**Background**

Schools, media departments and small film studios buy camera supports from our catalogue. Many already own pairs of round rails and want to slide a camera along them. They need a hand-moved camera slider set: a carriage for the camera and two end caps with legs. It is sold without rails, and used level, sloping or upright.

We make camera accessories. Our machining is three-axis only, and assembly is done by hand with bench tools.

**Goals**

- Carry 7 kg, with its centre of mass 100 mm above the camera mount, level or upright.
- Park that load on an upright track with one finger movement.
- Let a counterweight on a 3 mm rope balance the load at slopes from 25° to upright.
- Secure a drive rope pulling 50 N at the other end.
- Take 1/4"-20 and 3/8"-16 camera sockets without a loose adaptor.
- Stand on four separately set legs, firm at up to 30° from plumb, with at least 8 mm of fine height adjustment at each foot.
- Show when the carriage is level.
- Fit and remove each cap without tools, with no more than 80 N. Once locked, a cap resists 300 N along the rails.

**Constraints**

- Rails: 25 mm outside, 22 mm bore, 100 mm between centres, up to 1.5 kg a pair. Their stiffness is the customer's matter.
- The set ships as one unit that holds together, no more than 230 mm long.
- With the legs folded, no more than 75 mm high.
- Mass as shipped: no more than 1.1 kg.
- Outdoor use, in dust and light rain.
- 5,000 sets a year.

---

## What the loads ask

The carriage weighs about 0.32 kg, so an upright track puts (7 + 0.32) × 9.81 = 72 N on the brake. A counterweight puts the same pull in both falls of its rope, so the pulley sees about 145 N.

Upright, the camera also tries to tip the carriage. Its centre lies 130 mm from the plane of the rails. Over a 66 mm wheelbase that gives 70 × 130 / 66 = 138 N on each pair of rollers, one pair pushed down and the other lifted.

The loaded slider weighs about 92 N. With the carriage at one end, two legs carry nearly all of it, 46 N each. At 30° with the foot screwed out 9 mm, the ground contact is 97.5 × sin 30° = 49 mm to the side of the pivot. The leg must therefore hold 2.2 N m.

## Choices that shape the set

| Question | Option | Result |
|---|---|---|
| Guiding | Wheels above and below each rail | Eight wheels to resist lifting |
| | Waisted rollers outside the rails | 173 mm over the rollers |
| | **Waisted rollers between the rails** | Four rollers, 87 mm over them |
| Holding a cap | Plain rubber press fit | Holds 300 N only if it also takes about 300 N to remove |
| | **Rubber swollen by a lever** | Loose to fit, tight in use |
| Holding a leg | Flat friction face | 260 N × 0.2 × 11 mm = 0.6 N m; too little |
| | **Face teeth** | 260 / tan 35° × 11 mm = 4.1 N m without friction |
| Brake | Clamp screw | Several turns, not one movement |
| | **Over-centre lever with soft roller** | One movement; tolerates small errors in the rail |

## Four rollers that hold from above and below

The rollers are 30 mm across and 25 mm high, on upright axles. Their grooves touch the rail 50° above and below its middle, so the same rollers carry and hold down. A level load of 36 N per rail spreads that rail with 36 / tan 50° = 30 N; contact at 30° would make it 62 N. The upright tipping load is harsher: 69 / tan 50° = 58 N outward at each roller. The closed brake adds to this on the front rail, where it lifts the carriage with about 180 N.

Each roller has two 688 bearings, a spacer and an M5 screw that clamps the inner rings. The two rear axles are eccentric by 0.4 mm, which gives 0.8 mm of adjustment for play.

## Parking on an upright track

The brake lever swings a 10 mm polyurethane roller on to the front rail and 10° past centre. The roller's axis lies along the rail, so it rolls into place but must slide for the carriage to move. Squeezed about 1.6 mm, it should press with 190 N. At a friction of 0.5 that holds 95 N against 72 N. Two O-rings hold the lever open.

## One lever for cap and leg

At each corner an M4 rod runs from a cam lever through the leg, the cap and its plug to an expander inside the rail. Closing the lever draws the leg into its teeth and squeezes a rubber sleeve. One lever therefore does two jobs, and there are four clamps instead of eight.

Five disc springs in series set the pull at 260 N. Setting error at the nut may leave 180 N, and the teeth then still hold 180 / tan 35° × 11 mm = 2.8 N m. The cam lets out 2.2 mm, enough to free the sleeve.

The teeth give 10° steps, which fall at 7°, 17° and 27° from plumb. From 17° to 27° the height changes by 88.5 × (cos 17° − cos 27°) = 5.8 mm, which the foot's 9 mm of travel covers. At 9 mm, 8 mm of its M8 thread is still engaged.

The levers lie flush in the legs, which fold across the caps' outer faces, one above the other.

## Rope and camera

The pulley turns on a 6 mm pin held by two M3 screws 26 mm apart. Bending at its middle is 72.5 N × 9.6 mm / 21.2 mm³ = 33 MPa. A slot in the cap lets the counterweight's rope hang free from 20° to upright. Upright, the rope passes 2 mm under the camera screw's boss. The other cap has two horns to wind the drive rope round and a toothed slit to jam it in.

The camera screw is a double-ended stud in the carriage. It stands 4.5 mm above the pad with its 1/4" end up, or 7 mm when turned over. A bubble level sits in the plate.

## Materials and tooling at 5,000 sets

| Pieces | Material | Process and what it asks |
|---|---|---|
| Carriage plate, caps, legs, leg levers | Aluminium A380 | Die cast: draft, ribs, cored backs; only fits, threads and the cleat's horns are machined |
| Under cover | PA6 | Moulded, 1.5 mm wall |
| Brake lever | PA6-GF30 | Moulded along its pin, with a slide for the fork |
| Cam saddles | Acetal | Moulded, usable either way round |
| Rollers, pulley | Acetal | Turned; the roller's groove and bearing seats in one chucking |
| Roller axles, seat rings | Aluminium 7075-T6 | Turned; eccentrics also milled and drilled |
| Plugs, expanders, spacers | Aluminium 6061-T6 | Turned; plugs and expanders anodised |
| Camera screw, pulley pin | Stainless steel 303 | Turned; the screw's hexagon socket broached and its pellet hole drilled, the pin milled and drilled |
| Sleeves, feet | EPDM | Pressed in moulds, the feet over M8 bolts |
| Brake roller | Polyurethane (TPU) | Cut from tube |
| Pad | Cork | Die cut |

The cleat cap's horns slope, so they are thinned on an angle plate to suit three-axis machines.

Bearings, nuts, washers, disc springs, O-rings, the lock pellet, the level and all other screws and pins are bought. Two 138 mm card tubes take the place of the rails for shipping and carry no camera. There is no wiring.

## Putting it together

1. Screw the pulley and its pin into their cap. Bond the plugs into both caps and push on the sleeves.
2. Fit feet and saddles to the legs. Lock each draw rod in its barrel nut, inside the lever.
3. Grease the leg pivots. Fit legs, levers, expanders and springs, and set the nuts.
4. Mount the rollers, then the brake, then the cover. The cover passes over the fitted rollers, so with the carriage off the rails the brake can be serviced without disturbing them.
5. Fit pad, level and camera screw.
6. Push the tubes on one cap, run the carriage in, set its play, add the second cap and close the levers.

## Check against the brief

| Target | Verdict |
|---|---|
| 7 kg, level or upright | Missed until the carriage has its lips, then to be tested on the customer's rails |
| Park upright | Missed until the brake presses harder and the lips keep the rails from yielding to it, then to be tested; now 95 N estimated on dry, stiff rails against 72 N |
| Counterweight, 25° to upright | Met for balance, 20° to upright; fully upright, the weight hangs between the rails, so the carriage and the lower cap limit its travel |
| Drive rope, 50 N | To be tested |
| Both camera threads | Met: one stud carries both, 4.5 mm (1/4") or 7 mm (3/8") above the pad |
| Legs firm at 30° | Met by calculation: 2.8 N m at the lowest pull, 2.2 needed |
| Foot adjustment, 8 mm | Met: 9 mm |
| Level indication | Met: a 10 mm bull's-eye level beside the pad |
| Cap fitted and removed with 80 N | To be tested both ways, with the levers open |
| Cap holds 300 N | To be tested; about 350 N per rail estimated |
| Ships as one unit that holds together | Not shown: the sleeves press on the card tubes with 1 MPa, a hoop stress of 1 × 11 / 1.5 = 7.3 MPa; whether card bears that through damp and storage has to be worked out before release, and the tube's material changed if it doesn't, since plugs and rollers fix its wall |
| Length, 230 mm | Met: 138 + 2 × 33.7 = 205 mm |
| Folded height, 75 mm | Met: 64 mm |
| Mass, 1.1 kg | Met: 0.88 kg, which leaves 0.22 kg for the lips, the foot stops and the stronger brake; to be confirmed by weighing |
| Dust and light rain | To be tested |

I accept these weak spots, except where a change is named:

- The brake has no adjuster; a roller that has taken a set is replaced. If friction falls below 72 / 190 = 0.38, as it may in rain, a parked camera runs down the track. The brake needs an adjuster and more pressure, to be found by tests on wet, slender rails with the lips in place, at the cost of a stiffer lever and a harder push on the front rail.
- The rollers push the rails apart, so slender rails will spread. Before they can slacken the closed brake or let the carriage drop, a lip on it outside each rail must catch them; its gap has to be worked out, and the plate grows wider and heavier.
- The plugs suit a 22 mm bore only.
- The feet have no stop and can be screwed right out. Each needs one at 9 mm, since a loaded slider may tip when a foot drops out. Its form has to be worked out: a 2 mm pin in a neck on the stem would take 9 + 2 = 11 mm of the 17 mm of thread in the leg, and the lever's channel ends too close behind the bore for a longer stem.
- Folded legs clear the caps by well under 1 mm.
- With its lever open, a leg may still need 20 to 55 N at the foot to click round.

The model below does not have these changes yet. All three hold up its release, since each keeps a camera from falling.

design.py (build123d, millimetres) builds the pieces and their assembly, and ends with product, the parts list, where each made piece names the folder of its shop programs. Its other words: bodies: what moves as one, the first standing still; joins: how the copies of a body hold; joints: a tree, each at 0 in the pose drawn; after: joints that move first; holds_by: the pair that keeps a setting, or hand, or load; lifted: off the floor for this move; flexible: thin and springy; stops: copies that meet at the end of a range; loops: pins that close a linkage; couples: gears, screws, belts and cables; order: each copy with the way it comes from, and how far; show: about six seconds of the product at work; comes_out: pulls right out; bends: pressed aside as the other moves; carries: the load of its use; yearly: how many are made in a year; spec: the ratings, loads, sizes and flows of such a product; turn: leaves its place by turning; tools: tool points with their payload. Part 1 of 2:

FILE: design.py
"""Twin-rail camera slider: a rolling carriage and two end caps with folding legs, on their packing tubes."""
import functools
import math
from bisect import bisect
from itertools import accumulate

from build123d import *


# Track. Heights of the carriage and the caps count from the rails' axes.
RAIL_D, RAIL_PITCH, RAIL_LENGTH = 25, 100, 138
RAIL_BORE = 22
SEAM_PITCH, SEAM_W, SEAM_START = 68, 0.4, 108
RAIL_Y = RAIL_PITCH / 2
DRAFT_OUT, DRAFT_IN, CORNER_R = 1.5, 3, 0.6  # die castings

# Carriage plate
CARRIAGE_X = 3
PLATE_SIZE, PLATE_BULGE, PLATE_CORNER_R = 120, 2, 24
PLATE_BOTTOM, PLATE_TOP, PLATE_DOME_R, PLATE_EDGE_R = 16.7, 29.8, 350, 0.6
NOSE_Y, NOSE_HALF, NOSE_FLARE, NOSE_BLEND_R, NOSE_R = -68.5, 16, 36, 16, 3
NOTCH_HALF, NOTCH_Y = 9.6, -54.5
PAD_D, PAD_T, PAD_HOLE_D, PAD_SEAT_D, PAD_SEAT_Z = 84, 3, 11, 85, 26.7
ROPE_HOLE_X, ROPE_HOLE_D = -54.5, 5.2
LEVEL_AT, LEVEL_D, LEVEL_H, LEVEL_Z = (22.5, -49.5), 10, 5, 18.8
PLATE_WALL, RIB_T = 2.2, 1.6
HUB_BOSS_D, HUB_BOSS_Z = 15, 10.2  # tapped 3/8"-16 UNC; the counterweight's rope passes under it
AXLE_BOSS_D, AXLE_TAP_DEPTH, AXLE_DRILL_DEPTH = 13, 8.8, 10.2
COVER_BOSS_D, COVER_TAP_DEPTH, COVER_DRILL_DEPTH = 6.5, 5.5, 6.5
COVER_SCREWS = [(-13, -39), (13, -39), (46, 0), (13, 39), (-13, 39), (-44, 0)]

# Under cover, with the tongue that frames the brake
COVER_T, COVER_INSET, COVER_BEVEL = 1.5, 0.2, 8
TONGUE_HALF, TONGUE_Y, TONGUE_Z, TONGUE_R = 13.5, -72.2, 12.9, 6
TONGUE_ROOT_Y, WINDOW_FRONT, WINDOW_REAR, COVER_HOLE_D = -54, -70.1, -49.8, 3.6

# Brake: the lever swings a soft roller on to the rail and 10 degrees past centre, where its heels meet the plate.
# Squeezed 1.6 once the pins' play is taken up, the roller (75 Shore A) presses with about 190 N.
# At a friction of 0.5 that holds 95 N along the rail; an upright carriage with 7 kg pulls 72 N.
BRAKE_Y, BRAKE_Z, BRAKE_HALF, BRAKE_T = -59.5, 20.2, 9, 2.6
BRAKE_TOP, BRAKE_BEND_Y, BRAKE_BEND_R, BRAKE_SLOPE, BRAKE_TAIL = 4.3, -5, 10.6, 17, 13
BRAKE_TIP_HALF, BRAKE_TIP_R = 7.6, 6.5
BRAKE_HUB_R, BRAKE_EYE_R, BRAKE_ARM, BRAKE_ARM_ANGLE, BRAKE_DRAFT = 3.5, 2.7, 6.8, 35, 0.9
HEEL_REACH, HEEL_ANGLE, HEEL_W = 5.8, 50, 2.2
BRAKE_PIN_D, BRAKE_PIN_LENGTH, BRAKE_PLAY = 3, 28, 0.15
DRAG_CORD, DRAG_SQUEEZE = 1, 0.2  # an O-ring on each side of the lever keeps it open
BRAKE_ROLLER_D, BRAKE_ROLLER_BORE, BRAKE_ROLLER_W, BRAKE_FORK, ROLLER_PIN_D = 10, 2.2, 10.4, 10.6, 2.5

# Rollers
ROLLER_X, ROLLER_Y, ROLLER_D, ROLLER_H = 33, 28.5, 30, 25
GROOVE_R, GROOVE_CONTACT, ROLLER_BORE = 14.5, 50, 13  # gothic arch that touches the rail twice, steeply, so that a load spreads the rails little
BEARING_BORE, BEARING_D, BEARING_W, BEARING_RING_D = 8, 16, 5, 10.6  # 688
BEARING_PRESS = 0.1  # the shoulder between the two bearings also keeps the roller on
AXLE_D, AXLE_BORE, AXLE_HEAD_H, AXLE_SHORT, AXLE_SCREW_LENGTH = 7.98, 5.1, 5.5, 0.3, 40
ECCENTRIC, AXLE_FLATS = 0.4, 11  # a ring spanner passes over the screw's head on to the hexagon
SPACER_D, SPACER_BORE, SHOULDER_H = 10.5, 8.1, 0.5  # spacer and shoulders touch the inner rings only
SEAT_RING_D, SEAT_RING_H = 12.5, 2  # spreads the axle screw's pull over the cast boss

# Reversible camera screw, a headless stud in the plate's thread, which a head is spun down on as on a tripod.
SMALL_THREAD, SMALL_PITCH, SMALL_END, SMALL_PROUD = 6.35, 1.27, 6.5, 4.5  # 1/4"-20 UNC
LARGE_THREAD, LARGE_PITCH, LARGE_END = 9.525, 1.5875, 17.5  # 3/8"-16 UNC
RELIEF_D, RELIEF_W, SCREW_DROP = 4.7, 2, 12
SOCKET_FLATS, SOCKET_DEPTH, SOCKET_PILOT_D, SOCKET_PILOT_DEPTH = 4, 4, 4.1, 5  # for a hexagon key
PELLET_D, PELLET_LENGTH, PELLET_AT, PELLET_TOP, PELLET_PRESS = 3, 2.5, 3.2, 4.5, 0.1  # nylon; it drags in the thread and keeps the stud set

# End caps: X across the track, Y up, Z outward from the face that the rails butt on
CAP_R, CAP_T, CAP_WALL, CAP_EDGE_R, CELL_R = 16, 12.5, 1.8, 0.8, 1.5
CAP_SHOULDER, CAP_SHOULDER_R, CAP_RIB_X, CAP_BOSS_R = (41, 21.5), 12, 25.5, 13.5
PULLEY_CAP_TOP, PULLEY_CAP_T, DISH_R = 23, 16, 16.5
POCKET_HALF, POCKET_FLOOR, POCKET_DEPTH, POCKET_R = 8, 3.5, 14.2, 2.5  # a 3 mm rope passes behind the pulley
ROPE_WAY_W, ROPE_WAY_SLOPE = 5, 20  # the counterweight's fall hangs free from this slope of the track up to upright
PULLEY_D, PULLEY_W, PULLEY_WAIST_D, PULLEY_GROOVE_R, PULLEY_EDGE_R, PULLEY_Y, PULLEY_Z = 16, 13.5, 11.5, 3.5, 1.5, 14, 4.8
PULLEY_PIN_D, PULLEY_PIN_LENGTH, PULLEY_BORE = 6, 33, 6.1
PIN_FLAT_X, PIN_FLAT_Z, PIN_HOLE_D = 9.5, -0.5, 3.4  # two screws pass through the pin's flats and draw it into its cradle
KEEPER_X, KEEPER_BOSS_W, KEEPER_TAP_DEPTH, KEEPER_DRILL_DEPTH = 13, 8.5, 5.3, 6.1
SCOOP_HALF, SCOOP_LAND, SCOOP_R, CLEAT_SLOPE = 39, 2, 2.5, 26
CLEAT_TOP, CLEAT_Z, CLEAT_LENGTH, CLEAT_T = 27.5, 9, 17, 2
HOOD_HALF, HORN_HALF, HORN_R, HORN_DROP, HORN_GAP = 26.5, 33.5, 5.5, 3, 6
HOOD_WEB_X = 9.5  # the hood is cored from the inner face and stands on two webs
SLIT_W, SLIT_START, SLIT_TOOTH, SLIT_PITCH = 1.6, 4.5, 0.5, 2.4
SEAT_D, SEAT_DEPTH, CAP_HOLE_D = 21.8, 9, 16

# Face teeth lock each leg on its cap in steps of 10 degrees, under the closed lever's pull. Their flanks lean too far
# to lock themselves, even dry, so with the lever open the leg clicks round on its greased pivot.
TEETH, TOOTH_INNER_R, TOOTH_OUTER_R, TOOTH_MESH, TOOTH_FLANK, HUB_GAP = 36, 9.5, 12.5, 0.7, 35, 0.2

# Rail plugs. The closed lever pulls 260 N through a stack of disc springs on the expander, and all of it goes through the sleeve.
# The sleeve (60 Shore A) then fills its room, presses on the rail with 1 MPa and holds about 350 N.
# The nut sets the pull: 0.4 either way, over half a turn, gives 180 to 320 N.
PLUG_LENGTH, PLUG_PLAY, PLUG_WAIST_D, PLUG_COLLAR, PLUG_FLANGE, PLUG_BORE, PLUG_BORE_DEPTH = 26, 0.04, 19, 3, 2, 15, 31
JOURNAL_LENGTH = 13.5  # the mouth of the plug's bore follows the draft of the leg's pivot, with 0.2 of play
LAND_D, LAND_LENGTH, LAND_GAP, GUIDE_D, GUIDE_PLAY = 16.5, 2.5, 1.2, 8, 0.05
SLEEVE_D, SLEEVE_BORE, SLEEVE_RIDGE_D, SLEEVE_RIDGE_W, SLEEVE_LENGTH, SLEEVE_FITTED = 21.25, 16.2, 22.05, 1.5, 13.5, 12
EXPANDER_HEAD, EXPANDER_EDGE_R, EXPANDER_SPIGOT, EXPANDER_RECESS_D, EXPANDER_RECESS = 8, 2, 15.5, 12.7, 13
DRAW_HOLE_D, DRAW_HOLE_LENGTH, SWING_HOLE_D, DRAW_SCREW_LENGTH, DRAW_SCREW_TIP = 4.2, 3, 5.3, 75, 3.4
DISCS, DISC_D, DISC_BORE, DISC_T, DISC_CONE, DISC_TRAVEL = 5, 12.5, 6.2, 0.5, 0.35, 0.22  # DIN 2093 B, stacked face to face
DRAW_WASHER_T = 0.8  # ISO 7089 M4

# Legs: X along the leg, Z outward from the hub's face
LEG_SPLAY = 17
LEG_LENGTH, LEG_T, LEG_MID, HUB_R, HUB_ROLL = 81, 21, 12.5, 14, 5
FOOT_D, FOOT_LENGTH = 17, 16
# x, half width, lowest z, highest z, fullness above and below the widest line
LEG_ROWS = [(0, HUB_R, -8, 19, 2.7, 8), (7, 13.1, -8, 20.5, 3.2, 8), (15, 11.6, -5, LEG_T, 3.8, 6), (26, 10.3, 0, LEG_T, 4, 4.5),
            (41, 9.5, 2, LEG_T, 3.6, 3.5), (56, 8.9, 3, LEG_T, 2.4, 2.6), (66, 8.7, 3.8, LEG_T, 2, 2), (LEG_LENGTH, FOOT_D / 2, 4, LEG_T, 2, 2)]
LEG_BACK = [(13, 0), (19, 4.2), (56, 5.5), (57, 4.3), (70, 3.7)]  # the last flat keeps the folded shank clear of the cap
LEG_POCKET_X, LEG_POCKET_HALF, LEG_POCKET_TOP, LEG_RIB_T = (16, 56), (8.6, 5.6), 10.6, 1.5
PIVOT_D, PIVOT_LENGTH, PIVOT_BORE, PIVOT_CORE_DRAFT = 15.7, 16, 8, 5
CHEEK_SLOT_R, CHEEK_SLOT_W, CHEEK_SLOT_ARC, CHEEK_SLOT_DEPTH = 10.7, 3.2, 32, 8
CHANNEL_HALF, CHANNEL_TIP_HALF, CHANNEL_END, CHANNEL_SILL = 7.35, 6.5, 56, 7
CHANNEL_FLOOR, CHANNEL_WEB, CAM_ROOM, STOP_X = 3, 12.9, 8.6, 28
HOLLOW_X, HOLLOW_FLOOR, HOLLOW_R, HOLLOW_WALL = 46, 9.4, 28, 1.8  # the dish that lets a fingertip under the lever
CHEVRON_X, CHEVRON_LENGTH, CHEVRON_HALF, CHEVRON_W, CHEVRON_FLOOR_R = 62, 6, 4.5, 1.2, 8.2
STEM_D, STEM_LENGTH, STEM_SUNK, STEM_TAP_DEPTH, STEM_DRILL_DEPTH = 8, 20, 3, 19.2, 22
STEM_PITCH, STEM_FLATS, STEM_HEAD_H = 1.25, 13, 5.3  # ISO 4017 M8

# Leg levers: the origin lies on the barrel nut's axis. A lever opens with about 16 N at its tip and lets out 2.2 of the 2.6
# by which sleeve and springs are pressed, so that its cam stays drawn into the saddle.
LEVER_PIVOT, LEVER_HALF, LEVER_TIP_HALF, LEVER_LENGTH, LEVER_T = 13.1, 7.15, 6.5, 42, 3.6
LEVER_CAM_R, LEVER_CAM_AT, LEVER_SLOT, LEVER_DRAFT = 7.2, (-0.3, -1.9), 4.4, 1  # closes 9 degrees past centre
LEVER_CREST_X, LEVER_NECK_X = 13, 15
LEVER_UNDERCUT_X, LEVER_TIP_T = 32, 1.8
BARREL_D, BARREL_HOLE_D, BARREL_LENGTH, BARREL_SLOT = 8, 8.1, 10, 1.5
SADDLE_LENGTH, SADDLE_W, SADDLE_H, SADDLE_PLAY, SADDLE_SLOT, SCREW_SWING = 14.6, 14.3, 4.5, 0.05, 4.5, 1.8

# Places that follow from the sizes above
RAIL_Z = (LEG_LENGTH + FOOT_LENGTH - FOOT_D / 2) * math.cos(math.radians(LEG_SPLAY)) + FOOT_D / 2
HUB_Z = CAP_T + HUB_GAP
PLUG_D = SEAT_D - PLUG_PLAY
JOURNAL_D = PLUG_BORE + 2 * JOURNAL_LENGTH * math.tan(math.radians(DRAFT_OUT))
EXPANDER_LAND = SLEEVE_FITTED - LAND_LENGTH - LAND_GAP
DISC_FITTED = DISC_T + DISC_CONE - DISC_TRAVEL
AXLE_SEAT_Z = ROLLER_H / 2 + SEAT_RING_H
AXLE_SHANK = ROLLER_H + SEAT_RING_H - AXLE_SHORT
AXLE_CORNERS = AXLE_FLATS / math.cos(math.radians(30))
AXLES = [(x, y) for y in (-ROLLER_Y, ROLLER_Y) for x in (-ROLLER_X, ROLLER_X)]
RAILS = [(-RAIL_Y, 0), (RAIL_Y, 0)]
KEEPERS = [(-KEEPER_X, PULLEY_Y), (KEEPER_X, PULLEY_Y)]
KEEPER_Z = PULLEY_Z + PULLEY_PIN_D / 2
COVER_Z = PLATE_BOTTOM - COVER_T
SCREW_Z = PAD_SEAT_Z + PAD_T + SMALL_PROUD - SMALL_END - SCREW_DROP
LEVER_TOP = LEG_T - 0.2 - LEVER_PIVOT
ON_BASE = (Align.CENTER, Align.CENTER, Align.MIN)
FAR = 100


def tan(degrees):
    return math.tan(math.radians(degrees))


def polar(r, degrees, about=(0, 0)):
    return (about[0] + r * math.cos(math.radians(degrees)), about[1] + r * math.sin(math.radians(degrees)))


def corners(sketch, test):
    return [v for v in sketch.vertices() if test(v)]


def turned(points):
    """A solid of revolution about Z through the points (radius, z)."""
    with BuildPart() as part:
        with BuildSketch(Plane.XZ):
            Polygon(*points, align=None)
        revolve(axis=Axis.Z)
    return part.part


def ring(outside, inside, length):
    with BuildPart() as part:
        with BuildSketch():
            Circle(outside / 2)
            Circle(inside / 2, mode=Mode.SUBTRACT)
        extrude(amount=length)
    return part.part


def drafted(outline, height, angle):
    """An upright prism on the outline, whose walls lean inward by the angle."""
    with BuildPart() as prism:
        extrude(outline, amount=height, dir=(0, 0, 1))
        draft([f for f in prism.faces() if abs(f.normal_at().Z) < 0.1], Plane.XY.offset(outline.vertices()[0].Z), angle)
    return prism.part


def inside_corners(hollow):
    """The sharp edges of a cored hollow, but for those round its mouth, which is its lowest face."""
    mouth = hollow.faces().sort_by(Axis.Z)[0].edges()
    normals = {}
    for face in hollow.faces():
        for edge in face.edges():
            normals.setdefault(edge, []).append(face.normal_at(edge @ 0.5))
    return [edge for edge, pair in normals.items() if edge not in mouth and pair[0].get_angle(pair[-1]) > 15]


def core(outline, depth, under=None, clear_of=None, radius=CORNER_R):
    """A cored hollow with drafted walls and round corners, whose roof follows what lies over it."""
    with BuildPart() as hollow:
        add(drafted(outline, depth, DRAFT_IN))
        if under:
            add(under, mode=Mode.INTERSECT)
        if clear_of:
            add(clear_of, mode=Mode.SUBTRACT)
        fillet(inside_corners(hollow.part), radius)
    return hollow.part


def peg(d, start, end, draft):
    """A drafted round, d across at z = start, that grows toward z = end."""
    return turned([(0, start), (d / 2, start), (d / 2 + abs(end - start) * tan(draft), end), (0, end)])


def tapped_hole(d, pitch, tap_depth, drill_depth):
    """A blind tapped hole from z = 0 upward, with the drill's point."""
    r = (d - pitch) / 2
    return turned([(0, -1), (d / 2, -1), (d / 2, tap_depth), (r, tap_depth), (r, drill_depth), (0, drill_depth + r * tan(20))])


# ---------------------------------------------------------------- carriage

def plate_outline(inset=0):
    half, front, wide = PLATE_SIZE / 2 - PLATE_BULGE - inset, NOSE_Y + inset, NOSE_HALF - inset / 2
    square = [(-half, -half), (-half, half), (half, half), (half, -half)]
    with BuildSketch() as outline:
        with BuildLine():
            for start, end in zip(square, square[1:] + square[:1]):
                SagittaArc(start, end, PLATE_BULGE)
        make_face()
        fillet(outline.vertices(), PLATE_CORNER_R - inset)
        root = wide + 2 * NOSE_BLEND_R * tan(NOSE_FLARE), front + 2 * NOSE_BLEND_R
        Polygon((-wide, front), (wide, front), root, (-root[0], root[1]), align=None)
        fillet(corners(outline, lambda v: front + 1 < v.Y < 0 and abs(v.X) < wide + 10), NOSE_BLEND_R + inset)
        fillet(corners(outline, lambda v: v.Y < front + 0.1), NOSE_R - inset)
    return outline.sketch


def notch():
    with BuildSketch(Plane.XY.offset(PLATE_BOTTOM)) as outline:
        with Locations((0, NOTCH_Y)):
            RectangleRounded(2 * NOTCH_HALF, 30, 1.5, align=(Align.CENTER, Align.MAX))
    return outline.sketch


@functools.cache
def plate_skin():
    """The plate as it looks from above."""
    height = PLATE_TOP - PLATE_BOTTOM + 1
    with BuildPart() as skin:
        add(drafted(Plane.XY.offset(PLATE_BOTTOM) * plate_outline(), height, 2 * DRAFT_OUT))
        with Locations((0, 0, PLATE_TOP - PLATE_DOME_R)):
            Sphere(PLATE_DOME_R, rotation=(0, 90, 0), mode=Mode.INTERSECT)
        fillet(skin.faces().sort_by(Axis.Z)[-1].edges(), PLATE_EDGE_R)
        # the nose rolls off toward the rail
        with BuildSketch(Plane.YZ):
            top = PLATE_TOP - (NOSE_Y + 2 * NOSE_R) ** 2 / (2 * PLATE_DOME_R)
            with BuildLine():
                roll = RadiusArc((NOSE_Y - 0.2, top - NOSE_R - 1.5), (NOSE_Y + 1.5 * NOSE_R, top + 0.1), 1.7 * NOSE_R)
                Polyline(roll @ 1, (NOSE_Y - 0.2, PLATE_TOP), roll @ 0)
            make_face()
        extrude(amount=FAR, both=True, mode=Mode.SUBTRACT)
        # seat of the pad, pocket of the level, rope hole and notch of the brake
        add(peg(PAD_SEAT_D, PAD_SEAT_Z, PLATE_TOP + 1, 2 * DRAFT_IN), mode=Mode.SUBTRACT)
        with Locations(LEVEL_AT):
            add(peg(LEVEL_D + 0.2, LEVEL_Z, PLATE_TOP, DRAFT_IN + 1), mode=Mode.SUBTRACT)
        with Locations((ROPE_HOLE_X, 0)):
            add(peg(ROPE_HOLE_D, PLATE_BOTTOM, PLATE_TOP + 1, DRAFT_IN), mode=Mode.SUBTRACT)
        mouths = [wire for wire in skin.faces().filter_by(GeomType.SPHERE)[0].inner_wires() if wire.length < PAD_SEAT_D]
        fillet([edge for wire in mouths for edge in wire.edges()], PLATE_EDGE_R)
        add(drafted(notch(), height, -DRAFT_IN), mode=Mode.SUBTRACT)
    return skin.part


@functools.cache
def plate_pockets():
    """The cells between the ribs of the underside."""
    with BuildSketch(Plane.XY.offset(PLATE_BOTTOM)) as cells:
        add(plate_outline(PLATE_WALL))
        with Locations((0, WINDOW_REAR + RIB_T)):
            Rectangle(2 * ROLLER_X, 30, align=(Align.CENTER, Align.MAX), mode=Mode.SUBTRACT)
        with Locations((0, BRAKE_Y + PLATE_WALL)):
            Rectangle(2 * FAR, 30, align=(Align.CENTER, Align.MAX), mode=Mode.SUBTRACT)
        with GridLocations(2 * ROLLER_X, 0, 2, 1):
            Rectangle(RIB_T, 2 * FAR, mode=Mode.SUBTRACT)
        with GridLocations(0, 2 * ROLLER_Y, 1, 2):
            Rectangle(2 * FAR, RIB_T, mode=Mode.SUBTRACT)
        for angle in (0, 90):
            Rectangle(2 * FAR, RIB_T, rotation=angle, mode=Mode.SUBTRACT)
        fillet(corners(cells, lambda v: abs(v.X) < ROLLER_X + RIB_T or abs(v.Y) < ROLLER_Y + RIB_T), PLATE_WALL)
    # their roofs are flat under the pad's seat, and follow the dome beyond it
    with BuildPart() as roof:
        with BuildSketch(Plane.XZ) as section:
            with Locations((0, PLATE_TOP - PLATE_DOME_R)):
                Circle(PLATE_DOME_R - PLATE_WALL)
            Rectangle(FAR, PAD_SEAT_Z - PLATE_WALL, align=Align.MIN, mode=Mode.INTERSECT)
            fillet(section.vertices().group_by(Axis.Y)[-1].sort_by(Axis.X)[-1], 20)
        revolve(axis=Axis.Z)
    bosses = [(LEVEL_AT, LEVEL_D + 4), ((ROPE_HOLE_X, 0), ROPE_HOLE_D + 4), *((place, COVER_BOSS_D) for place in COVER_SCREWS)]
    with BuildPart() as pockets:
        add([core(cell, PLATE_TOP - PLATE_BOTTOM, roof.part) for cell in cells.sketch.faces()])
        add([Pos(*place) * peg(d, PLATE_BOTTOM - 1, PLATE_TOP, DRAFT_IN) for place, d in bosses], mode=Mode.SUBTRACT)
    return pockets.part


def pin_slot():
    """The brake's pin lies in the cheeks from below."""
    r = BRAKE_PIN_D / 2 + 0.05
    flare = (BRAKE_Z - PLATE_BOTTOM + 1) * tan(DRAFT_IN)
    with BuildPart() as slot:
        with BuildSketch(Plane.YZ):
            with Locations((BRAKE_Y, BRAKE_Z)):
                Circle(r)
                Trapezoid(2 * (r + flare), BRAKE_Z - PLATE_BOTTOM + 1, 90 - DRAFT_IN, align=(Align.CENTER, Align.MAX))
        extrude(amount=FAR, both=True)
        with BuildSketch(Plane.XZ):
            with Locations((0, PLATE_BOTTOM - 1)):
                Trapezoid(BRAKE_PIN_LENGTH + 1, 8, 90 - DRAFT_IN, align=(Align.CENTER, Align.MIN))
        extrude(amount=FAR, both=True, mode=Mode.INTERSECT)
    return slot.part


BRAKE_EYE = polar(BRAKE_ARM, BRAKE_ARM_ANGLE - 90)


def heel_seat():
    """The slope under the back of the notch, which the brake lever's heels stop on."""
    y, z = polar(HEEL_REACH - BRAKE_FORK / 2 * tan(BRAKE_DRAFT), HEEL_ANGLE, BRAKE_EYE)
    with BuildSketch(Plane.XY.offset(PLATE_BOTTOM)) as mouth:
        with Locations((0, WINDOW_REAR + 0.5)):
            Rectangle(2 * NOTCH_HALF, 7, align=(Align.CENTER, Align.MAX))
    with BuildPart() as seat:
        add(drafted(mouth.sketch, 8, DRAFT_IN))
        split(bisect_by=Plane((0, BRAKE_Y + y, BRAKE_Z + z), z_dir=(0, *polar(1, HEEL_ANGLE))), keep=Keep.BOTTOM)
    return seat.part


@functools.cache
def plate_casting():
    with BuildPart() as casting:
        add(plate_skin())
        add([pin_slot(), heel_seat()], mode=Mode.SUBTRACT)
        add(plate_pockets(), mode=Mode.SUBTRACT)
        # bosses of the camera screw and the rollers
        axle_boss = peg(AXLE_BOSS_D, AXLE_SEAT_Z, PAD_SEAT_Z - 1.5, DRAFT_IN)
        add([peg(HUB_BOSS_D, HUB_BOSS_Z, PAD_SEAT_Z - 1, DRAFT_IN), *(Pos(*place) * axle_boss for place in AXLES)])
    return casting.part


def make_carriage_plate():
    with BuildPart() as plate:
        add(plate_casting())
        Cylinder(LARGE_THREAD / 2, PLATE_TOP, align=ON_BASE, mode=Mode.SUBTRACT)
        with Locations(*[(x, y, AXLE_SEAT_Z) for x, y in AXLES]):
            add(tapped_hole(5, 0.8, AXLE_TAP_DEPTH, AXLE_DRILL_DEPTH), mode=Mode.SUBTRACT)
        with Locations(*[(x, y, PLATE_BOTTOM) for x, y in COVER_SCREWS]):
            add(tapped_hole(3, 0.5, COVER_TAP_DEPTH, COVER_DRILL_DEPTH), mode=Mode.SUBTRACT)
    return plate.part


def tongue_trough():
    """The hollow over the tongue, open toward the front."""
    with BuildSketch(Plane.XY.offset(TONGUE_Z + COVER_T)) as floor:
        with Locations((0, TONGUE_ROOT_Y - COVER_T)):
            Rectangle(2 * (TONGUE_HALF - COVER_T), 30, align=(Align.CENTER, Align.MAX))
        with Locations((0, NOSE_Y - 0.1)):
            Rectangle(2 * NOSE_HALF, 10, align=(Align.CENTER, Align.MAX))
    return drafted(floor.sketch, PLATE_BOTTOM - TONGUE_Z - COVER_T, -5)


def make_under_cover():
    with BuildSketch(Plane.XY.offset(TONGUE_Z)) as tongue:
        with Locations((0, TONGUE_ROOT_Y)):
            Rectangle(2 * TONGUE_HALF, TONGUE_ROOT_Y - TONGUE_Y, align=(Align.CENTER, Align.MAX))
        fillet(tongue.vertices().group_by(Axis.Y)[0], TONGUE_R)
        fillet(tongue.vertices().group_by(Axis.Y)[-1], COVER_T)
    with BuildPart() as cover:
        add(drafted(Plane.XY.offset(COVER_Z) * plate_outline(COVER_INSET + COVER_T * tan(COVER_BEVEL)), COVER_T, -COVER_BEVEL))
        add(drafted(tongue.sketch, PLATE_BOTTOM - TONGUE_Z, -2))
        add(tongue_trough(), mode=Mode.SUBTRACT)
        # two lugs keep the brake's pin in its slot
        with BuildSketch(Plane.XY.offset(BRAKE_Z - BRAKE_PIN_D / 2 - 0.1)):
            with Locations(*[(side * (TONGUE_HALF - 1.7), BRAKE_Y) for side in (-1, 1)]):
                Rectangle(3, 2)
        extrude(amount=BRAKE_Z - BRAKE_PIN_D / 2 - 0.1 - TONGUE_Z - COVER_T, dir=(0, 0, -1), taper=-1)
        # window of the brake, and holes for the hub, the rope and the screws; it passes over the fitted rollers
        with BuildSketch(Plane.XY.offset(TONGUE_Z)):
            with Locations((0, WINDOW_REAR)):
                RectangleRounded(2 * NOTCH_HALF + 0.2, WINDOW_REAR - WINDOW_FRONT, 0.5, align=(Align.CENTER, Align.MAX))
            Circle(HUB_BOSS_D / 2 + 0.8)
            with Locations(*AXLES):
                Circle(ROLLER_D / 2 + ECCENTRIC + 0.5)
            with Locations((ROPE_HOLE_X, 0)):
                Circle(ROPE_HOLE_D / 2 + 0.2)
            with Locations(*COVER_SCREWS):
                Circle(COVER_HOLE_D / 2)
        extrude(amount=PLATE_BOTTOM - TONGUE_Z, taper=0.7, mode=Mode.SUBTRACT)
    return cover.part


def make_cork_pad():
    return ring(PAD_D, PAD_HOLE_D, PAD_T)


def make_level():
    with BuildPart() as level:
        Cylinder(LEVEL_D / 2, LEVEL_H, align=ON_BASE)
        fillet(level.edges().sort_by(Axis.Z)[-1], 0.8)
        # the ring that the bubble is read by
        with Locations((0, 0, LEVEL_H - 0.2)):
            add(ring(4.8, 4, 1), mode=Mode.SUBTRACT)
    return level.part


def brake_fork():
    """The room between the brake lever's two arms."""
    with BuildPart() as room:
        with BuildSketch(Plane.XY.offset(BRAKE_TOP - BRAKE_T + 0.2)):
            with Locations((0, BRAKE_BEND_Y + 0.4)):
                Rectangle(BRAKE_FORK, 16, align=(Align.CENTER, Align.MIN))
        extrude(amount=40, dir=(0, 0, -1), taper=-0.7)
    return room.part


def make_brake_lever():
    """Its origin lies on the pin's axis."""
    heel = [polar(side * HEEL_W / 2, HEEL_ANGLE - 90, polar(HEEL_REACH, HEEL_ANGLE, BRAKE_EYE)) for side in (1, -1)]
    centre = (BRAKE_BEND_Y, BRAKE_TOP - BRAKE_BEND_R)
    outer, inner = (polar(r, 180 - BRAKE_SLOPE, centre) for r in (BRAKE_BEND_R, BRAKE_BEND_R - BRAKE_T))
    outer_tip, inner_tip = (polar(BRAKE_TAIL + 1, 270 - BRAKE_SLOPE, p) for p in (outer, inner))
    with BuildPart() as lever:
        with BuildSketch(Plane.YZ) as side:
            with BuildLine():
                Polyline((BRAKE_BEND_Y, BRAKE_TOP - BRAKE_T), (0.5, BRAKE_TOP - BRAKE_T), (0.5, BRAKE_TOP), (BRAKE_BEND_Y, BRAKE_TOP))
                RadiusArc((BRAKE_BEND_Y, BRAKE_TOP), outer, -BRAKE_BEND_R)
                Polyline(outer, outer_tip, inner_tip, inner)
                RadiusArc(inner, (BRAKE_BEND_Y, BRAKE_TOP - BRAKE_T), BRAKE_BEND_R - BRAKE_T)
            make_face()
            Circle(BRAKE_HUB_R)
            fillet(corners(side, lambda v: v.X > 0 and v.Y > BRAKE_TOP - 0.1), 0.5)
            fillet(corners(side, lambda v: BRAKE_BEND_Y + 1 < v.X < 0 and v.Y < BRAKE_TOP - 1), 0.8)
        extrude(amount=BRAKE_HALF, dir=(1, 0, 0), taper=BRAKE_DRAFT)
        # the arms that carry the roller, with their heels
        with BuildSketch(Plane.YZ):
            with BuildLine():
                front, back = (polar(BRAKE_EYE_R, angle, BRAKE_EYE) for angle in (BRAKE_ARM_ANGLE + 180, -20))
                RadiusArc(back, front, BRAKE_EYE_R)
                Polyline(front, polar(BRAKE_EYE_R, BRAKE_ARM_ANGLE + 180), polar(BRAKE_HUB_R - 0.5, 10), *heel[::-1], back)
            make_face()
        extrude(amount=BRAKE_HALF, dir=(1, 0, 0), taper=BRAKE_DRAFT)
        # the blade narrows to a round tip
        blade = Plane((0, *outer), x_dir=(1, 0, 0), z_dir=(0, *polar(1, 180 - BRAKE_SLOPE)))
        with BuildSketch(blade) as tip:
            with Locations((0, 2)):
                Rectangle(2 * BRAKE_HALF + 4, BRAKE_TAIL + 6, align=(Align.CENTER, Align.MAX))
            Polygon((-BRAKE_HALF - 0.1, 2), (-BRAKE_TIP_HALF, -BRAKE_TAIL), (BRAKE_TIP_HALF, -BRAKE_TAIL), (BRAKE_HALF + 0.1, 2), align=None, mode=Mode.SUBTRACT)
            fillet(corners(tip, lambda v: abs(v.Y + BRAKE_TAIL) < 0.1), BRAKE_TIP_R)
        extrude(amount=BRAKE_T + 1.5, both=True, mode=Mode.SUBTRACT)
        for place, d in (((0, 0), BRAKE_PIN_D), (BRAKE_EYE, ROLLER_PIN_D)):
            with Locations(Plane.YZ * Pos(*place)):
                add(peg(d + BRAKE_PLAY, BRAKE_FORK / 2 - 0.5, BRAKE_HALF, 0.6), mode=Mode.SUBTRACT)
        mirror(about=Plane.YZ)
        add(brake_fork(), mode=Mode.SUBTRACT)
    return lever.part


def make_brake_roller():
    """Drawn free, and so into the rail that the closed brake squeezes it on."""
    return ring(BRAKE_ROLLER_D, BRAKE_ROLLER_BORE, BRAKE_ROLLER_W)


def groove_arc():
    """Centre, waist and rim (radius, z) of the upper half of a roller's groove."""
    centre = polar(GROOVE_R - RAIL_D / 2, -GROOVE_CONTACT, (RAIL_Y - ROLLER_Y, 0))
    waist = (centre[0] - math.sqrt(GROOVE_R ** 2 - centre[1] ** 2), 0)
    rim = (ROLLER_D / 2, centre[1] + math.sqrt(GROOVE_R ** 2 - (centre[0] - ROLLER_D / 2) ** 2))
    return centre, waist, rim


def make_roller():
    _, waist, rim = groove_arc()
    seat, top = (BEARING_D - BEARING_PRESS) / 2, ROLLER_H / 2
    with BuildPart() as roller:
        with BuildSketch(Plane.XZ):
            with BuildLine():
                RadiusArc(waist, rim, GROOVE_R)
                Polyline(rim, (rim[0], top - 0.4), (rim[0] - 0.4, top), (seat + 0.4, top), (seat, top - 0.4), (seat, top - BEARING_W),
                         (ROLLER_BORE / 2, top - BEARING_W), (ROLLER_BORE / 2, 0))
                mirror(about=Plane.XZ)
            make_face()
        revolve(axis=Axis.Z)
    return roller.part


def make_axle(eccentric=0):
    """The bush that carries a roller's bearings; its shoulder is z = 0."""
    with BuildPart() as axle:
        add(turned([(0, -AXLE_HEAD_H), (SPACER_D / 2, -AXLE_HEAD_H), (SPACER_D / 2, 0), (AXLE_D / 2, 0),
                    (AXLE_D / 2, AXLE_SHANK - 0.3), (AXLE_D / 2 - 0.3, AXLE_SHANK), (0, AXLE_SHANK)]))
        if eccentric:
            with BuildSketch(Plane.XY.offset(-AXLE_HEAD_H)):
                RegularPolygon(AXLE_CORNERS / 2, 6)
            extrude(amount=AXLE_HEAD_H - SHOULDER_H)
        with Locations((eccentric, 0)):
            Cylinder(AXLE_BORE / 2, FAR, mode=Mode.SUBTRACT)
    return axle.part


def make_roller_axle():
    return make_axle()


def make_eccentric_axle():
    return make_axle(ECCENTRIC)


def make_bearing_spacer():
    return ring(SPACER_D, SPACER_BORE, ROLLER_H - 2 * BEARING_W)


def make_seat_ring():
    """Its shoulder, z = 0, lies on the upper bearing's inner ring, its flange under the plate's boss."""
    return turned([(SPACER_BORE / 2, 0), (SPACER_D / 2, 0), (SPACER_D / 2, SHOULDER_H), (SEAT_RING_D / 2, SHOULDER_H),
                   (SEAT_RING_D / 2, SEAT_RING_H), (SPACER_BORE / 2, SEAT_RING_H)])


PELLET = Plane((PELLET_TOP - PELLET_LENGTH, 0, -PELLET_AT), z_dir=(1, 0, 0)).location


def make_camera_screw():
    """The 1/4"-20 end stands on z = 0, the 3/8"-16 end hangs under it."""
    small, large, pilot, hole = SMALL_THREAD / 2, LARGE_THREAD / 2, SOCKET_PILOT_D / 2, (PELLET_D - PELLET_PRESS) / 2
    tip, edge, floor = 0.7 * SMALL_PITCH, 0.7 * LARGE_PITCH, SOCKET_PILOT_DEPTH - LARGE_END
    with BuildPart() as screw:
        add(turned([(0, floor + pilot * tan(20)), (pilot, floor), (pilot, -LARGE_END), (large - edge, -LARGE_END), (large, edge - LARGE_END),
                    (large, -edge), (large - edge, 0), (RELIEF_D / 2, 0), (RELIEF_D / 2, RELIEF_W), (small, RELIEF_W),
                    (small, SMALL_END - tip), (small - tip, SMALL_END), (0, SMALL_END)]))
        with BuildSketch(Plane.XY.offset(-LARGE_END)):
            RegularPolygon(SOCKET_FLATS / 2, 6, major_radius=False)
        extrude(amount=SOCKET_DEPTH, mode=Mode.SUBTRACT)
        with Locations(PELLET):
            add(turned([(0, -hole * tan(20)), (hole, 0), (hole, large), (0, large)]), mode=Mode.SUBTRACT)
    return screw.part


# ---------------------------------------------------------------- end caps

def cap_outline(crown=0, inset=0):
    x, y = CAP_SHOULDER
    reach = math.hypot(x - RAIL_Y, y)
    touch = polar(CAP_R, math.degrees(math.atan2(y, x - RAIL_Y) - math.acos(CAP_R / reach)), (RAIL_Y, 0))
    with BuildSketch() as outline:
        with BuildLine():
            Line((-RAIL_Y, -CAP_R), (RAIL_Y, -CAP_R))
            for side in (-1, 1):
                ThreePointArc((side * RAIL_Y, -CAP_R), (side * (RAIL_Y + CAP_R), 0), (side * touch[0], touch[1]))
                Line((side * touch[0], touch[1]), (side * x, y))
            if crown:
                ThreePointArc((-x, y), (0, crown), (x, y))
            else:
                Line((-x, y), (x, y))
        make_face()
        fillet(corners(outline, lambda v: v.Y > y - 0.1), CAP_SHOULDER_R)
        if inset:
            offset(amount=-inset)
    return outline.sketch


def cap_cells(crown=0):
    """The cored cells of a cap's inner face, between the rail bosses and two upright ribs."""
    with BuildSketch() as cells:
        add(cap_outline(crown, CAP_WALL))
        with Locations(*RAILS):
            Circle(CAP_BOSS_R, mode=Mode.SUBTRACT)
        # the cells end where they would run out to a feather edge
        Polygon((9 - RAIL_Y, -CAP_R), (RAIL_Y - 9, -CAP_R), (RAIL_Y + 2, 2 * CAP_R), (-RAIL_Y - 2, 2 * CAP_R), align=None, mode=Mode.INTERSECT)
        with GridLocations(2 * CAP_RIB_X, 0, 2, 1):
            Rectangle(RIB_T, FAR, mode=Mode.SUBTRACT)
    return cells.sketch


def plug_seats():
    r = SEAT_D / 2
    seat = turned([(0, 0), (r + 0.4, 0), (r, 0.4), (r, SEAT_DEPTH), (CAP_HOLE_D / 2, SEAT_DEPTH), (CAP_HOLE_D / 2, PULLEY_CAP_T), (0, PULLEY_CAP_T)])
    return [Pos(*at) * seat for at in RAILS]


def face_tooth(above, below, spare=0):
    """A tooth that points down and lies along X. At z = 0 it is as wide as the gap beside it."""
    flare = above * tan(TOOTH_FLANK)
    edge = [(r, r * tan(90 / TEETH) + flare) for r in (TOOTH_INNER_R - flare - spare, TOOTH_OUTER_R + flare + spare)]
    with BuildPart() as tooth:
        with BuildSketch(Plane.XY.offset(above).rotated((180, 0, 0))):
            Polygon(*[(x, -y) for x, y in edge], *edge[::-1], align=None)
        extrude(amount=above + below, taper=TOOTH_FLANK)
    return tooth.part


def leg_angle(x):
    """The way that the leg on the rail at x points, about its cap's Z."""
    return math.copysign(LEG_SPLAY, x) - 90


def tooth_gaps():
    """The two rings of gaps in a cap's outer face, which the legs' teeth sit in."""
    gap = face_tooth(TOOTH_MESH / 2 + 0.1, TOOTH_MESH / 2 + HUB_GAP, 0.2)
    return [Location((x, y, CAP_T - TOOTH_MESH / 2), leg_angle(x) + k * 360 / TEETH) * gap for x, y in RAILS for k in range(TEETH)]


def dish(drop=0):
    """All that lies behind the pulley cap's outer face, which falls away toward the legs' hubs."""
    hub, crown = CAP_T - drop, PULLEY_CAP_T - drop
    with BuildPart() as part:
        with BuildSketch(Plane.XZ.shift_origin((RAIL_Y, 0, 0))):
            with BuildLine():
                foot = TangentArc((DISH_R, hub), (DISH_R + 7, hub + (crown - hub) / 4), tangent=(1, 0))
                crest = TangentArc(foot @ 1, (DISH_R + 28, crown), tangent=foot % 1)
                Polyline(crest @ 1, (FAR, crown), (FAR, 0), (0, 0), (0, hub), foot @ 0)
            make_face()
        revolve(axis=Axis((RAIL_Y, 0, 0), (0, 0, 1)))
    return part.part


@functools.cache
def pulley_cap_skin():
    with BuildPart() as skin:
        add(drafted(cap_outline(PULLEY_CAP_TOP), PULLEY_CAP_T + 1, DRAFT_OUT))
        add(dish(), mode=Mode.INTERSECT)
        split(bisect_by=Plane.YZ)
        mirror(about=Plane.YZ)
        walls = [e for f in skin.faces() if abs(f.normal_at().Z) < 0.1 for e in f.edges()]
        fillet([e for e in walls if min(v.Z for v in e.vertices()) > CAP_T - 0.1], CAP_EDGE_R)
        add(tooth_gaps(), mode=Mode.SUBTRACT)
    return skin.part


def trough(plane, width, length):
    """A round-bottomed channel along the plane's normal, which opens against its Y."""
    r, depth = width / 2, 2 * PULLEY_CAP_T
    with BuildPart() as channel:
        with BuildSketch(plane):
            with BuildLine():
                bottom = CenterArc((0, 0), r, DRAFT_IN, 180 - 2 * DRAFT_IN)
                Polyline(bottom @ 1, *(polar(depth, side * DRAFT_IN - 90, polar(r, 90 - side * (90 - DRAFT_IN))) for side in (-1, 1)), bottom @ 0)
            make_face()
        extrude(amount=length, both=True)
    return channel.part


def rope_way():
    """The counterweight's fall leaves the back of the pulley through the pocket's floor, the middle rib and the lower wall."""
    z, y = polar(POCKET_DEPTH - PULLEY_Z - ROPE_WAY_W / 2, -ROPE_WAY_SLOPE, (PULLEY_Z, PULLEY_Y))
    fall = Plane((0, y, z), x_dir=(1, 0, 0), z_dir=(0, *polar(1, 180 + ROPE_WAY_SLOPE)))
    return trough(fall.offset(PULLEY_CAP_TOP), ROPE_WAY_W, PULLEY_CAP_TOP)


def pin_cradle():
    """The bed of the pulley's pin."""
    width = PULLEY_PIN_D + 0.1
    with BuildPart() as cradle:
        add(trough(Plane.YZ.shift_origin((0, PULLEY_Y, KEEPER_Z - width / 2)), width, PULLEY_PIN_LENGTH))
        with BuildSketch(Plane.XZ):
            Trapezoid(PULLEY_PIN_LENGTH + 1.2, PULLEY_CAP_T, 90 - DRAFT_IN, align=(Align.CENTER, Align.MIN))
        extrude(amount=FAR, both=True, mode=Mode.INTERSECT)
    return cradle.part


@functools.cache
def pulley_cap_hollows():
    with BuildSketch() as cells:
        add(cap_cells(PULLEY_CAP_TOP))
        with Locations((0, POCKET_FLOOR - RIB_T)):
            RectangleRounded(2 * (POCKET_HALF + RIB_T), FAR, POCKET_R + 1 + RIB_T, align=(Align.CENTER, Align.MIN), mode=Mode.SUBTRACT)
        Rectangle(RIB_T, FAR, mode=Mode.SUBTRACT)
        fillet(corners(cells, lambda v: abs(v.X) < CAP_RIB_X + RIB_T and (v.Y < -CAP_R / 2 or v.Y > CAP_R)), CELL_R)
    with BuildSketch() as pocket:
        with Locations((0, POCKET_FLOOR)):
            RectangleRounded(2 * POCKET_HALF, 30, POCKET_R + 1, align=(Align.CENTER, Align.MIN))
    with BuildPart() as hollows:
        for cell in cells.faces().filter_by(lambda f: f.center().X > 0):
            add(core(cell, PULLEY_CAP_T - 1, dish(CAP_WALL)))
        mirror(about=Plane.YZ)
        # bosses under the ends of the pulley's pin
        with BuildSketch(Plane.XY.offset(KEEPER_Z - 2)):
            with Locations((0, PULLEY_Y)):
                RectangleRounded(PULLEY_PIN_LENGTH + 2 * CAP_WALL + 1, KEEPER_BOSS_W, CELL_R)
        extrude(amount=PULLEY_CAP_T, taper=-DRAFT_OUT - 0.5, mode=Mode.SUBTRACT)
        # pocket of the pulley
        add(core(pocket.sketch, POCKET_DEPTH, radius=POCKET_R))
        add(pin_cradle())
        add(rope_way())
    return hollows.part


@functools.cache
def pulley_cap_casting():
    with BuildPart() as casting:
        add(pulley_cap_skin())
        add(pulley_cap_hollows(), mode=Mode.SUBTRACT)
    return casting.part


def make_pulley_cap():
    with BuildPart() as cap:
        add(pulley_cap_casting())
        add(plug_seats(), mode=Mode.SUBTRACT)
        with Locations(*[(x, y, KEEPER_Z) for x, y in KEEPERS]):
            add(tapped_hole(3, 0.5, KEEPER_TAP_DEPTH, KEEPER_DRILL_DEPTH), mode=Mode.SUBTRACT)
    return cap.part


def slope(y, z, degrees):
    """A plane through (y, z) that leans inward at the top: its X runs across the cap, its Y up the slope."""
    return Plane((0, y, z), x_dir=(1, 0, 0), z_dir=(0, *polar(1, 90 - degrees)))


def beyond(plane):
    return plane.location * Solid.make_box(4 * FAR, 4 * FAR, FAR, Plane((-2 * FAR, -2 * FAR, 0)))


CLEAT_FACE = slope(CLEAT_TOP, CLEAT_Z, CLEAT_SLOPE)
CLEAT_BACK = CLEAT_FACE.offset(-CLEAT_T)
SCOOP_FACE = slope(CAP_SHOULDER[1], SCOOP_LAND, CLEAT_SLOPE)
HOOD_LOW = CLEAT_FACE.from_local_coords((0, -CLEAT_LENGTH, 0)).Y
HORN_LOW = HOOD_LOW + 0.6
# as cast, a horn is a wedge whose back stands nearly upright
HORN_TOP = CLEAT_FACE.from_local_coords((0, -HORN_DROP, 0))
WEDGE_BACK = slope(HORN_TOP.Y, HORN_TOP.Z - CLEAT_T - 0.3, -DRAFT_IN)
GAP_MOUTH = Plane(CLEAT_BACK.origin, x_dir=(1, 0, 0), z_dir=CLEAT_BACK.y_dir)
GAP_START, GAP_END, GAP_DEPTH = HOOD_HALF - 2, HORN_HALF + 1, CLEAT_LENGTH + 0.5


@functools.cache
def cleat_cap_skin():
    with BuildPart() as scoop:
        with BuildSketch():
            Rectangle(2 * SCOOP_HALF - 1, FAR)
        extrude(amount=CAP_T + 1, taper=-DRAFT_IN)
        add(beyond(SCOOP_FACE), mode=Mode.INTERSECT)
        fillet(scoop.faces().filter_by(SCOOP_FACE)[0].edges().filter_by(Axis.X, reverse=True), SCOOP_R)
    with BuildPart() as hood:
        with BuildSketch():
            Polygon((-HOOD_HALF - 0.5, HOOD_LOW), (HOOD_HALF + 0.5, HOOD_LOW), (HOOD_HALF, CLEAT_TOP), (-HOOD_HALF, CLEAT_TOP), align=None)
        extrude(amount=20, taper=DRAFT_IN)
        add(beyond(CLEAT_FACE), mode=Mode.SUBTRACT)
        fillet(hood.edges().filter_by(Axis.X).group_by(Axis.Z)[1], 3)
    with BuildSketch(Plane.XY.offset(HORN_TOP.Z - 3)) as blade:
        Polygon((-HORN_HALF, HORN_TOP.Y), (2 - HORN_HALF, HORN_LOW), (HORN_HALF - 2, HORN_LOW), (HORN_HALF, HORN_TOP.Y), align=None)
        fillet(blade.vertices(), HORN_R)
    with BuildPart() as horns:
        add(drafted(blade.sketch, 12, DRAFT_IN))
        add(beyond(CLEAT_FACE), mode=Mode.SUBTRACT)
        add(beyond(WEDGE_BACK), mode=Mode.INTERSECT)
    with BuildPart() as skin:
        extrude(cap_outline(), amount=CAP_T, dir=(0, 0, 1), taper=DRAFT_OUT)
        fillet(skin.edges().group_by(Axis.Z)[-1], CAP_EDGE_R)
        add(scoop.part, mode=Mode.SUBTRACT)
        add(hood.part)
        add(horns.part)
        add(tooth_gaps(), mode=Mode.SUBTRACT)
    return skin.part


@functools.cache
def cleat_cap_hollows():
    with BuildSketch() as rooms:
        with Locations((0, CLEAT_TOP - CAP_WALL)):
            Rectangle(2 * (HOOD_HALF - CAP_WALL), CLEAT_LENGTH - 1, align=(Align.CENTER, Align.MAX))
        with GridLocations(2 * HOOD_WEB_X, 0, 2, 1):
            Rectangle(RIB_T, FAR, mode=Mode.SUBTRACT)
        fillet(rooms.vertices(), CELL_R)
    with BuildSketch() as cells:
        add(cap_cells())
        with Locations((0, CLEAT_TOP - 2 * CAP_WALL - CLEAT_LENGTH + 1)):
            Rectangle(2 * CAP_RIB_X, FAR, align=(Align.CENTER, Align.MIN), mode=Mode.SUBTRACT)
        Rectangle(RIB_T, FAR, mode=Mode.SUBTRACT)
        fillet(corners(cells, lambda v: abs(v.X) < CAP_RIB_X + RIB_T), CELL_R)
    with BuildPart() as hollows:
        add([core(cell, CAP_T - CAP_WALL, clear_of=beyond(SCOOP_FACE.offset(-CAP_WALL))) for cell in cells.faces()])
        add([core(room, 20, clear_of=beyond(CLEAT_BACK)) for room in rooms.faces()])
    return hollows.part


def rope_slit():
    """The toothed slit that the rope's end is jammed in."""
    top, bottom = (CLEAT_FACE.from_local_coords((0, -s, 0)).Y for s in (SLIT_START, CLEAT_LENGTH + 3))
    steps = round(2 * (top - bottom) / SLIT_PITCH)
    edge = [(SLIT_W / 2 + SLIT_TOOTH * (k % 2) + 0.04 * k, top - k * SLIT_PITCH / 2) for k in range(steps + 1)]
    with BuildPart() as slit:
        with BuildSketch():
            Polygon(*[(-x, y) for x, y in edge], *edge[::-1], align=None)
        extrude(amount=20)
        add(beyond(CLEAT_BACK.offset(-0.5)), mode=Mode.INTERSECT)
    return slit.part


@functools.cache
def cleat_cap_casting():
    with BuildPart() as casting:
        add(cleat_cap_skin())
        add(cleat_cap_hollows(), mode=Mode.SUBTRACT)
        add(rope_slit(), mode=Mode.SUBTRACT)
    return casting.part


def make_cleat_cap():
    with BuildPart() as cap:
        add(cleat_cap_casting())
        add(plug_seats(), mode=Mode.SUBTRACT)
        # the gaps behind the horns, which the rope is wound through
        with BuildSketch(GAP_MOUTH):
            for side in (-1, 1):
                with Locations((side * (GAP_START + GAP_END) / 2, HORN_GAP / 2)):
                    SlotCenterToCenter(GAP_END - GAP_START, HORN_GAP)
        extrude(amount=GAP_DEPTH, both=True, mode=Mode.SUBTRACT)
    return cap.part


def pulley_groove():
    """The groove's centre radius, the point (radius, z) where it blends into a rim, and the z at which that rim begins."""
    centre, rim, reach = PULLEY_WAIST_D / 2 + PULLEY_GROOVE_R, PULLEY_D / 2 - PULLEY_EDGE_R, PULLEY_GROOVE_R + PULLEY_EDGE_R
    rim_z, share = math.sqrt(reach ** 2 - (centre - rim) ** 2), PULLEY_GROOVE_R / reach
    return centre, (centre + share * (rim - centre), share * rim_z), rim_z


def make_pulley():
    r, half = PULLEY_D / 2, PULLEY_W / 2
    _, blend, rim_z = pulley_groove()
    with BuildPart() as pulley:
        with BuildSketch(Plane.XZ):
            with BuildLine():
                RadiusArc((PULLEY_WAIST_D / 2, 0), blend, PULLEY_GROOVE_R)
                RadiusArc(blend, (r, rim_z), -PULLEY_EDGE_R)
                Line((r, rim_z), (r, half - PULLEY_EDGE_R))
                RadiusArc((r, half - PULLEY_EDGE_R), (r - PULLEY_EDGE_R, half), -PULLEY_EDGE_R)
                Polyline((r - PULLEY_EDGE_R, half), (PULLEY_BORE / 2, half), (PULLEY_BORE / 2, 0))
                mirror(about=Plane.XZ)
            make_face()
        revolve(axis=Axis.Z)
    return pulley.part

def make_pulley_pin():
    """It lies along X, with a flat for a screw's head at each end."""
    with BuildPart() as pin:
        Cylinder(PULLEY_PIN_D / 2, PULLEY_PIN_LENGTH, rotation=(0, 90, 0))
        with BuildSketch(Plane.XY.offset(PIN_FLAT_Z)):
            Rectangle(FAR, FAR)
            Rectangle(2 * PIN_FLAT_X, FAR, mode=Mode.SUBTRACT)
        extrude(amount=-PULLEY_PIN_D, mode=Mode.SUBTRACT)
        with GridLocations(2 * KEEPER_X, 0, 2, 1):
            Hole(PIN_HOLE_D / 2)
    return pin.part


def make_rail_plug():
    """Bonded in the cap; its collar and its flange centre the rail, and the leg's pivot runs in its bore."""
    r, waist, flange, end = PLUG_D / 2, PLUG_WAIST_D / 2, PLUG_FLANGE - PLUG_LENGTH, -PLUG_LENGTH - LAND_LENGTH
    floor = SEAT_DEPTH - PLUG_BORE_DEPTH
    return turned([(GUIDE_D / 2, end), (LAND_D / 2, end), (LAND_D / 2, -PLUG_LENGTH), (r - 0.5, -PLUG_LENGTH), (r, 0.5 - PLUG_LENGTH), (r, flange),
                   (waist, flange), (waist, -PLUG_COLLAR), (r - 0.5, -PLUG_COLLAR), (r, 0.5 - PLUG_COLLAR), (r, SEAT_DEPTH - 0.5), (r - 0.5, SEAT_DEPTH),
                   (JOURNAL_D / 2 + 0.3, SEAT_DEPTH), (JOURNAL_D / 2, SEAT_DEPTH - 0.3), (PLUG_BORE / 2, SEAT_DEPTH - JOURNAL_LENGTH),
                   (PLUG_BORE / 2, floor), (GUIDE_D / 2, floor)])


def make_plug_sleeve():
    """Drawn as moulded, and so into the plug and the expander, which shorten it and swell it in the rail."""
    r, middle = SLEEVE_D / 2, SLEEVE_LENGTH / 2
    with BuildPart() as sleeve:
        with BuildSketch(Plane.XZ):
            with BuildLine():
                # the ridge keeps the cap on the rail while the lever is open, lightly enough for one hand to draw it off
                ridge = ThreePointArc((r, middle - SLEEVE_RIDGE_W / 2), (SLEEVE_RIDGE_D / 2, middle), (r, middle + SLEEVE_RIDGE_W / 2))
                Polyline(ridge @ 1, (r, SLEEVE_LENGTH), (SLEEVE_BORE / 2, SLEEVE_LENGTH), (SLEEVE_BORE / 2, 0), (r, 0), ridge @ 0)
            make_face()
        revolve(axis=Axis.Z)
    return sleeve.part


def make_expander():
    """Its head squeezes the sleeve, its land backs the rubber, and its recess holds the disc springs and the nut."""
    spigot, recess, seat = (GUIDE_D - GUIDE_PLAY) / 2, EXPANDER_RECESS_D / 2, EXPANDER_RECESS - EXPANDER_HEAD
    with BuildPart() as expander:
        add(turned([(recess + 0.4, -EXPANDER_HEAD), (PLUG_D / 2, -EXPANDER_HEAD), (PLUG_D / 2, 0), (LAND_D / 2, 0), (LAND_D / 2, EXPANDER_LAND - 0.4),
                    (LAND_D / 2 - 0.4, EXPANDER_LAND), (spigot, EXPANDER_LAND), (spigot, EXPANDER_SPIGOT - 0.5), (spigot - 0.5, EXPANDER_SPIGOT),
                    (SWING_HOLE_D / 2, EXPANDER_SPIGOT), (SWING_HOLE_D / 2, seat + DRAW_HOLE_LENGTH), (DRAW_HOLE_D / 2, seat + DRAW_HOLE_LENGTH),
                    (DRAW_HOLE_D / 2, seat), (recess, seat), (recess, 0.4 - EXPANDER_HEAD)]))
        fillet(expander.faces().sort_by(Axis.Z)[0].outer_wire().edges(), EXPANDER_EDGE_R)
    return expander.part


def make_packing_tube():
    """Wound from kraft strip; the outer ply's butt seam runs round it."""
    seam = Face(Wire.make_circle(SEAM_W / 2)).moved(Pos(*polar(RAIL_D / 2, SEAM_START), -1))
    half_turn = Solid.extrude_linear_with_rotation(seam, (0, 0, 0), (0, 0, SEAM_PITCH / 2), 180)
    with BuildPart() as tube:
        add(ring(RAIL_D, RAIL_BORE, RAIL_LENGTH))
        for k in range(math.ceil(2 * RAIL_LENGTH / SEAM_PITCH)):
            add(Location((0, 0, k * SEAM_PITCH / 2), 180 * k) * half_turn, mode=Mode.SUBTRACT)
    return tube.part


# ---------------------------------------------------------------- legs

def widest(x):
    """The height of a leg's widest line, which rolls down over the back of the hub."""
    return LEG_MID - HUB_ROLL * (min(x, 0) / HUB_R) ** 2


def leg_section(x, half, low, high, above, below, lean):
    """The outline across the leg at x. Both halves lean in from the widest line."""
    edges, mid = [], widest(x)
    for rise, power in ((high - LEG_MID, above), (low - mid, below)):
        inward = min(lean * abs(rise), 0.6 * half)
        turns = [k * math.pi / 400 for k in range(401)]
        shares = [abs(math.sin(t)) ** (2 / power) if 0 < k < 400 else 0 for k, t in enumerate(turns)]
        fine = [Vector(x, (half - inward * s) * math.copysign(abs(math.cos(t)) ** (2 / power), math.cos(t)), mid + rise * s) for t, s in zip(turns, shares)]
        run = [0, *accumulate((b - a).length for a, b in zip(fine, fine[1:]))]
        spots = [(bisect(run, s := run[-1] * k / 12) - 1, s) for k in range(1, 12)]
        points = [fine[0], *(fine[i] + (fine[i + 1] - fine[i]) * ((s - run[i]) / (run[i + 1] - run[i])) for i, s in spots), fine[-1]]
        ways = [Vector(0, -inward, way * rise).normalized() * (run[-1] / 12) for way in (1, -1)]
        edges.append(Edge.make_spline(points, ways, parameters=list(range(13)), scale=False))
    return Wire(edges)


def evenly(rows, count):
    """Rows at even steps, on curves that pass through the given ones and never overshoot them."""
    steps = [math.hypot(b[0] - a[0], b[1] - a[1]) for a, b in zip(rows, rows[1:])]
    rates = [[(v - u) / h for u, v in zip(a, b)] for a, b, h in zip(rows, rows[1:], steps)]
    slopes = [rates[0], *([2 * p * q / (p + q) if p * q > 0 else 0 for p, q in zip(a, b)] for a, b in zip(rates, rates[1:])), rates[-1]]
    out = []
    for i in range(count):
        s, k = i * sum(steps) / (count - 1), 0
        while k < len(steps) - 1 and s > steps[k]:
            s, k = s - steps[k], k + 1
        t, h = s / steps[k], steps[k]
        out.append([(1 + 2 * t) * (1 - t) ** 2 * a + t * (1 - t) ** 2 * h * p + t * t * (3 - 2 * t) * b + t * t * (t - 1) * h * q
                    for a, b, p, q in zip(rows[k], rows[k + 1], slopes[k], slopes[k + 1])])
    return out


@functools.cache
def leg_skin():
    """A round hub that flows into a round shank."""
    _, _, low, high, above, below = LEG_ROWS[0]
    rim = [polar(HUB_R, angle) for angle in range(170, 90, -10)]
    hub = [(x, half, low, high + x * (high - LEG_MID - 1.5) / HUB_R, above, below) for x, half in rim]
    rows = evenly(hub + LEG_ROWS, 30)
    lean = [tan(DRAFT_OUT + 0.3) * (HUB_R / row[1] if row[0] < 0 else 1) for row in rows]
    return Solid.make_loft([leg_section(*row, k) for row, k in zip(rows, lean)])


def finger_hollow(wall=0):
    return Location((HOLLOW_X, 0, HOLLOW_FLOOR + HOLLOW_R), (90, 0, 0)) * Pos(0, 0, -HUB_R) * Solid.make_cylinder(HOLLOW_R + wall, 2 * HUB_R)


@functools.cache
def leg_channel():
    """The bed of the lever, and the finger hollow under and beyond its tip."""
    rear, front = (LEVER_CAM_AT[0] + side * (SADDLE_LENGTH / 2 + 0.1) for side in (-1, 1))
    with BuildPart() as bed:
        with BuildSketch(Plane.XZ):
            Polygon((-FAR, 0), (FAR, 0), (FAR, CHANNEL_WEB), (CAM_ROOM + 2.5, CHANNEL_WEB), (front, CHANNEL_FLOOR),
                    (rear, CHANNEL_FLOOR), (-CAM_ROOM, CHANNEL_SILL), (-FAR, CHANNEL_SILL), align=None)
        extrude(amount=HUB_R - 1, both=True)
        add(finger_hollow(), mode=Mode.SUBTRACT)
    with BuildPart() as channel:
        with BuildSketch(Plane.XY.offset(CHANNEL_FLOOR)) as plan:
            Polygon((-2 * HUB_R, -CHANNEL_HALF), (CAM_ROOM, -CHANNEL_HALF), (CHANNEL_END, -CHANNEL_TIP_HALF),
                    (CHANNEL_END, CHANNEL_TIP_HALF), (CAM_ROOM, CHANNEL_HALF), (-2 * HUB_R, CHANNEL_HALF), align=None)
            fillet(plan.vertices().group_by(Axis.X)[-1], CHANNEL_TIP_HALF - 1)
        extrude(amount=LEG_T, taper=-DRAFT_OUT)
        add(bed.part, mode=Mode.SUBTRACT)
        # the closed lever rests on a pip
        with Locations((STOP_X, 0)):
            add(peg(3, LEVER_PIVOT + LEVER_TOP - LEVER_T, CHANNEL_WEB - 1, 10), mode=Mode.SUBTRACT)
    return channel.part
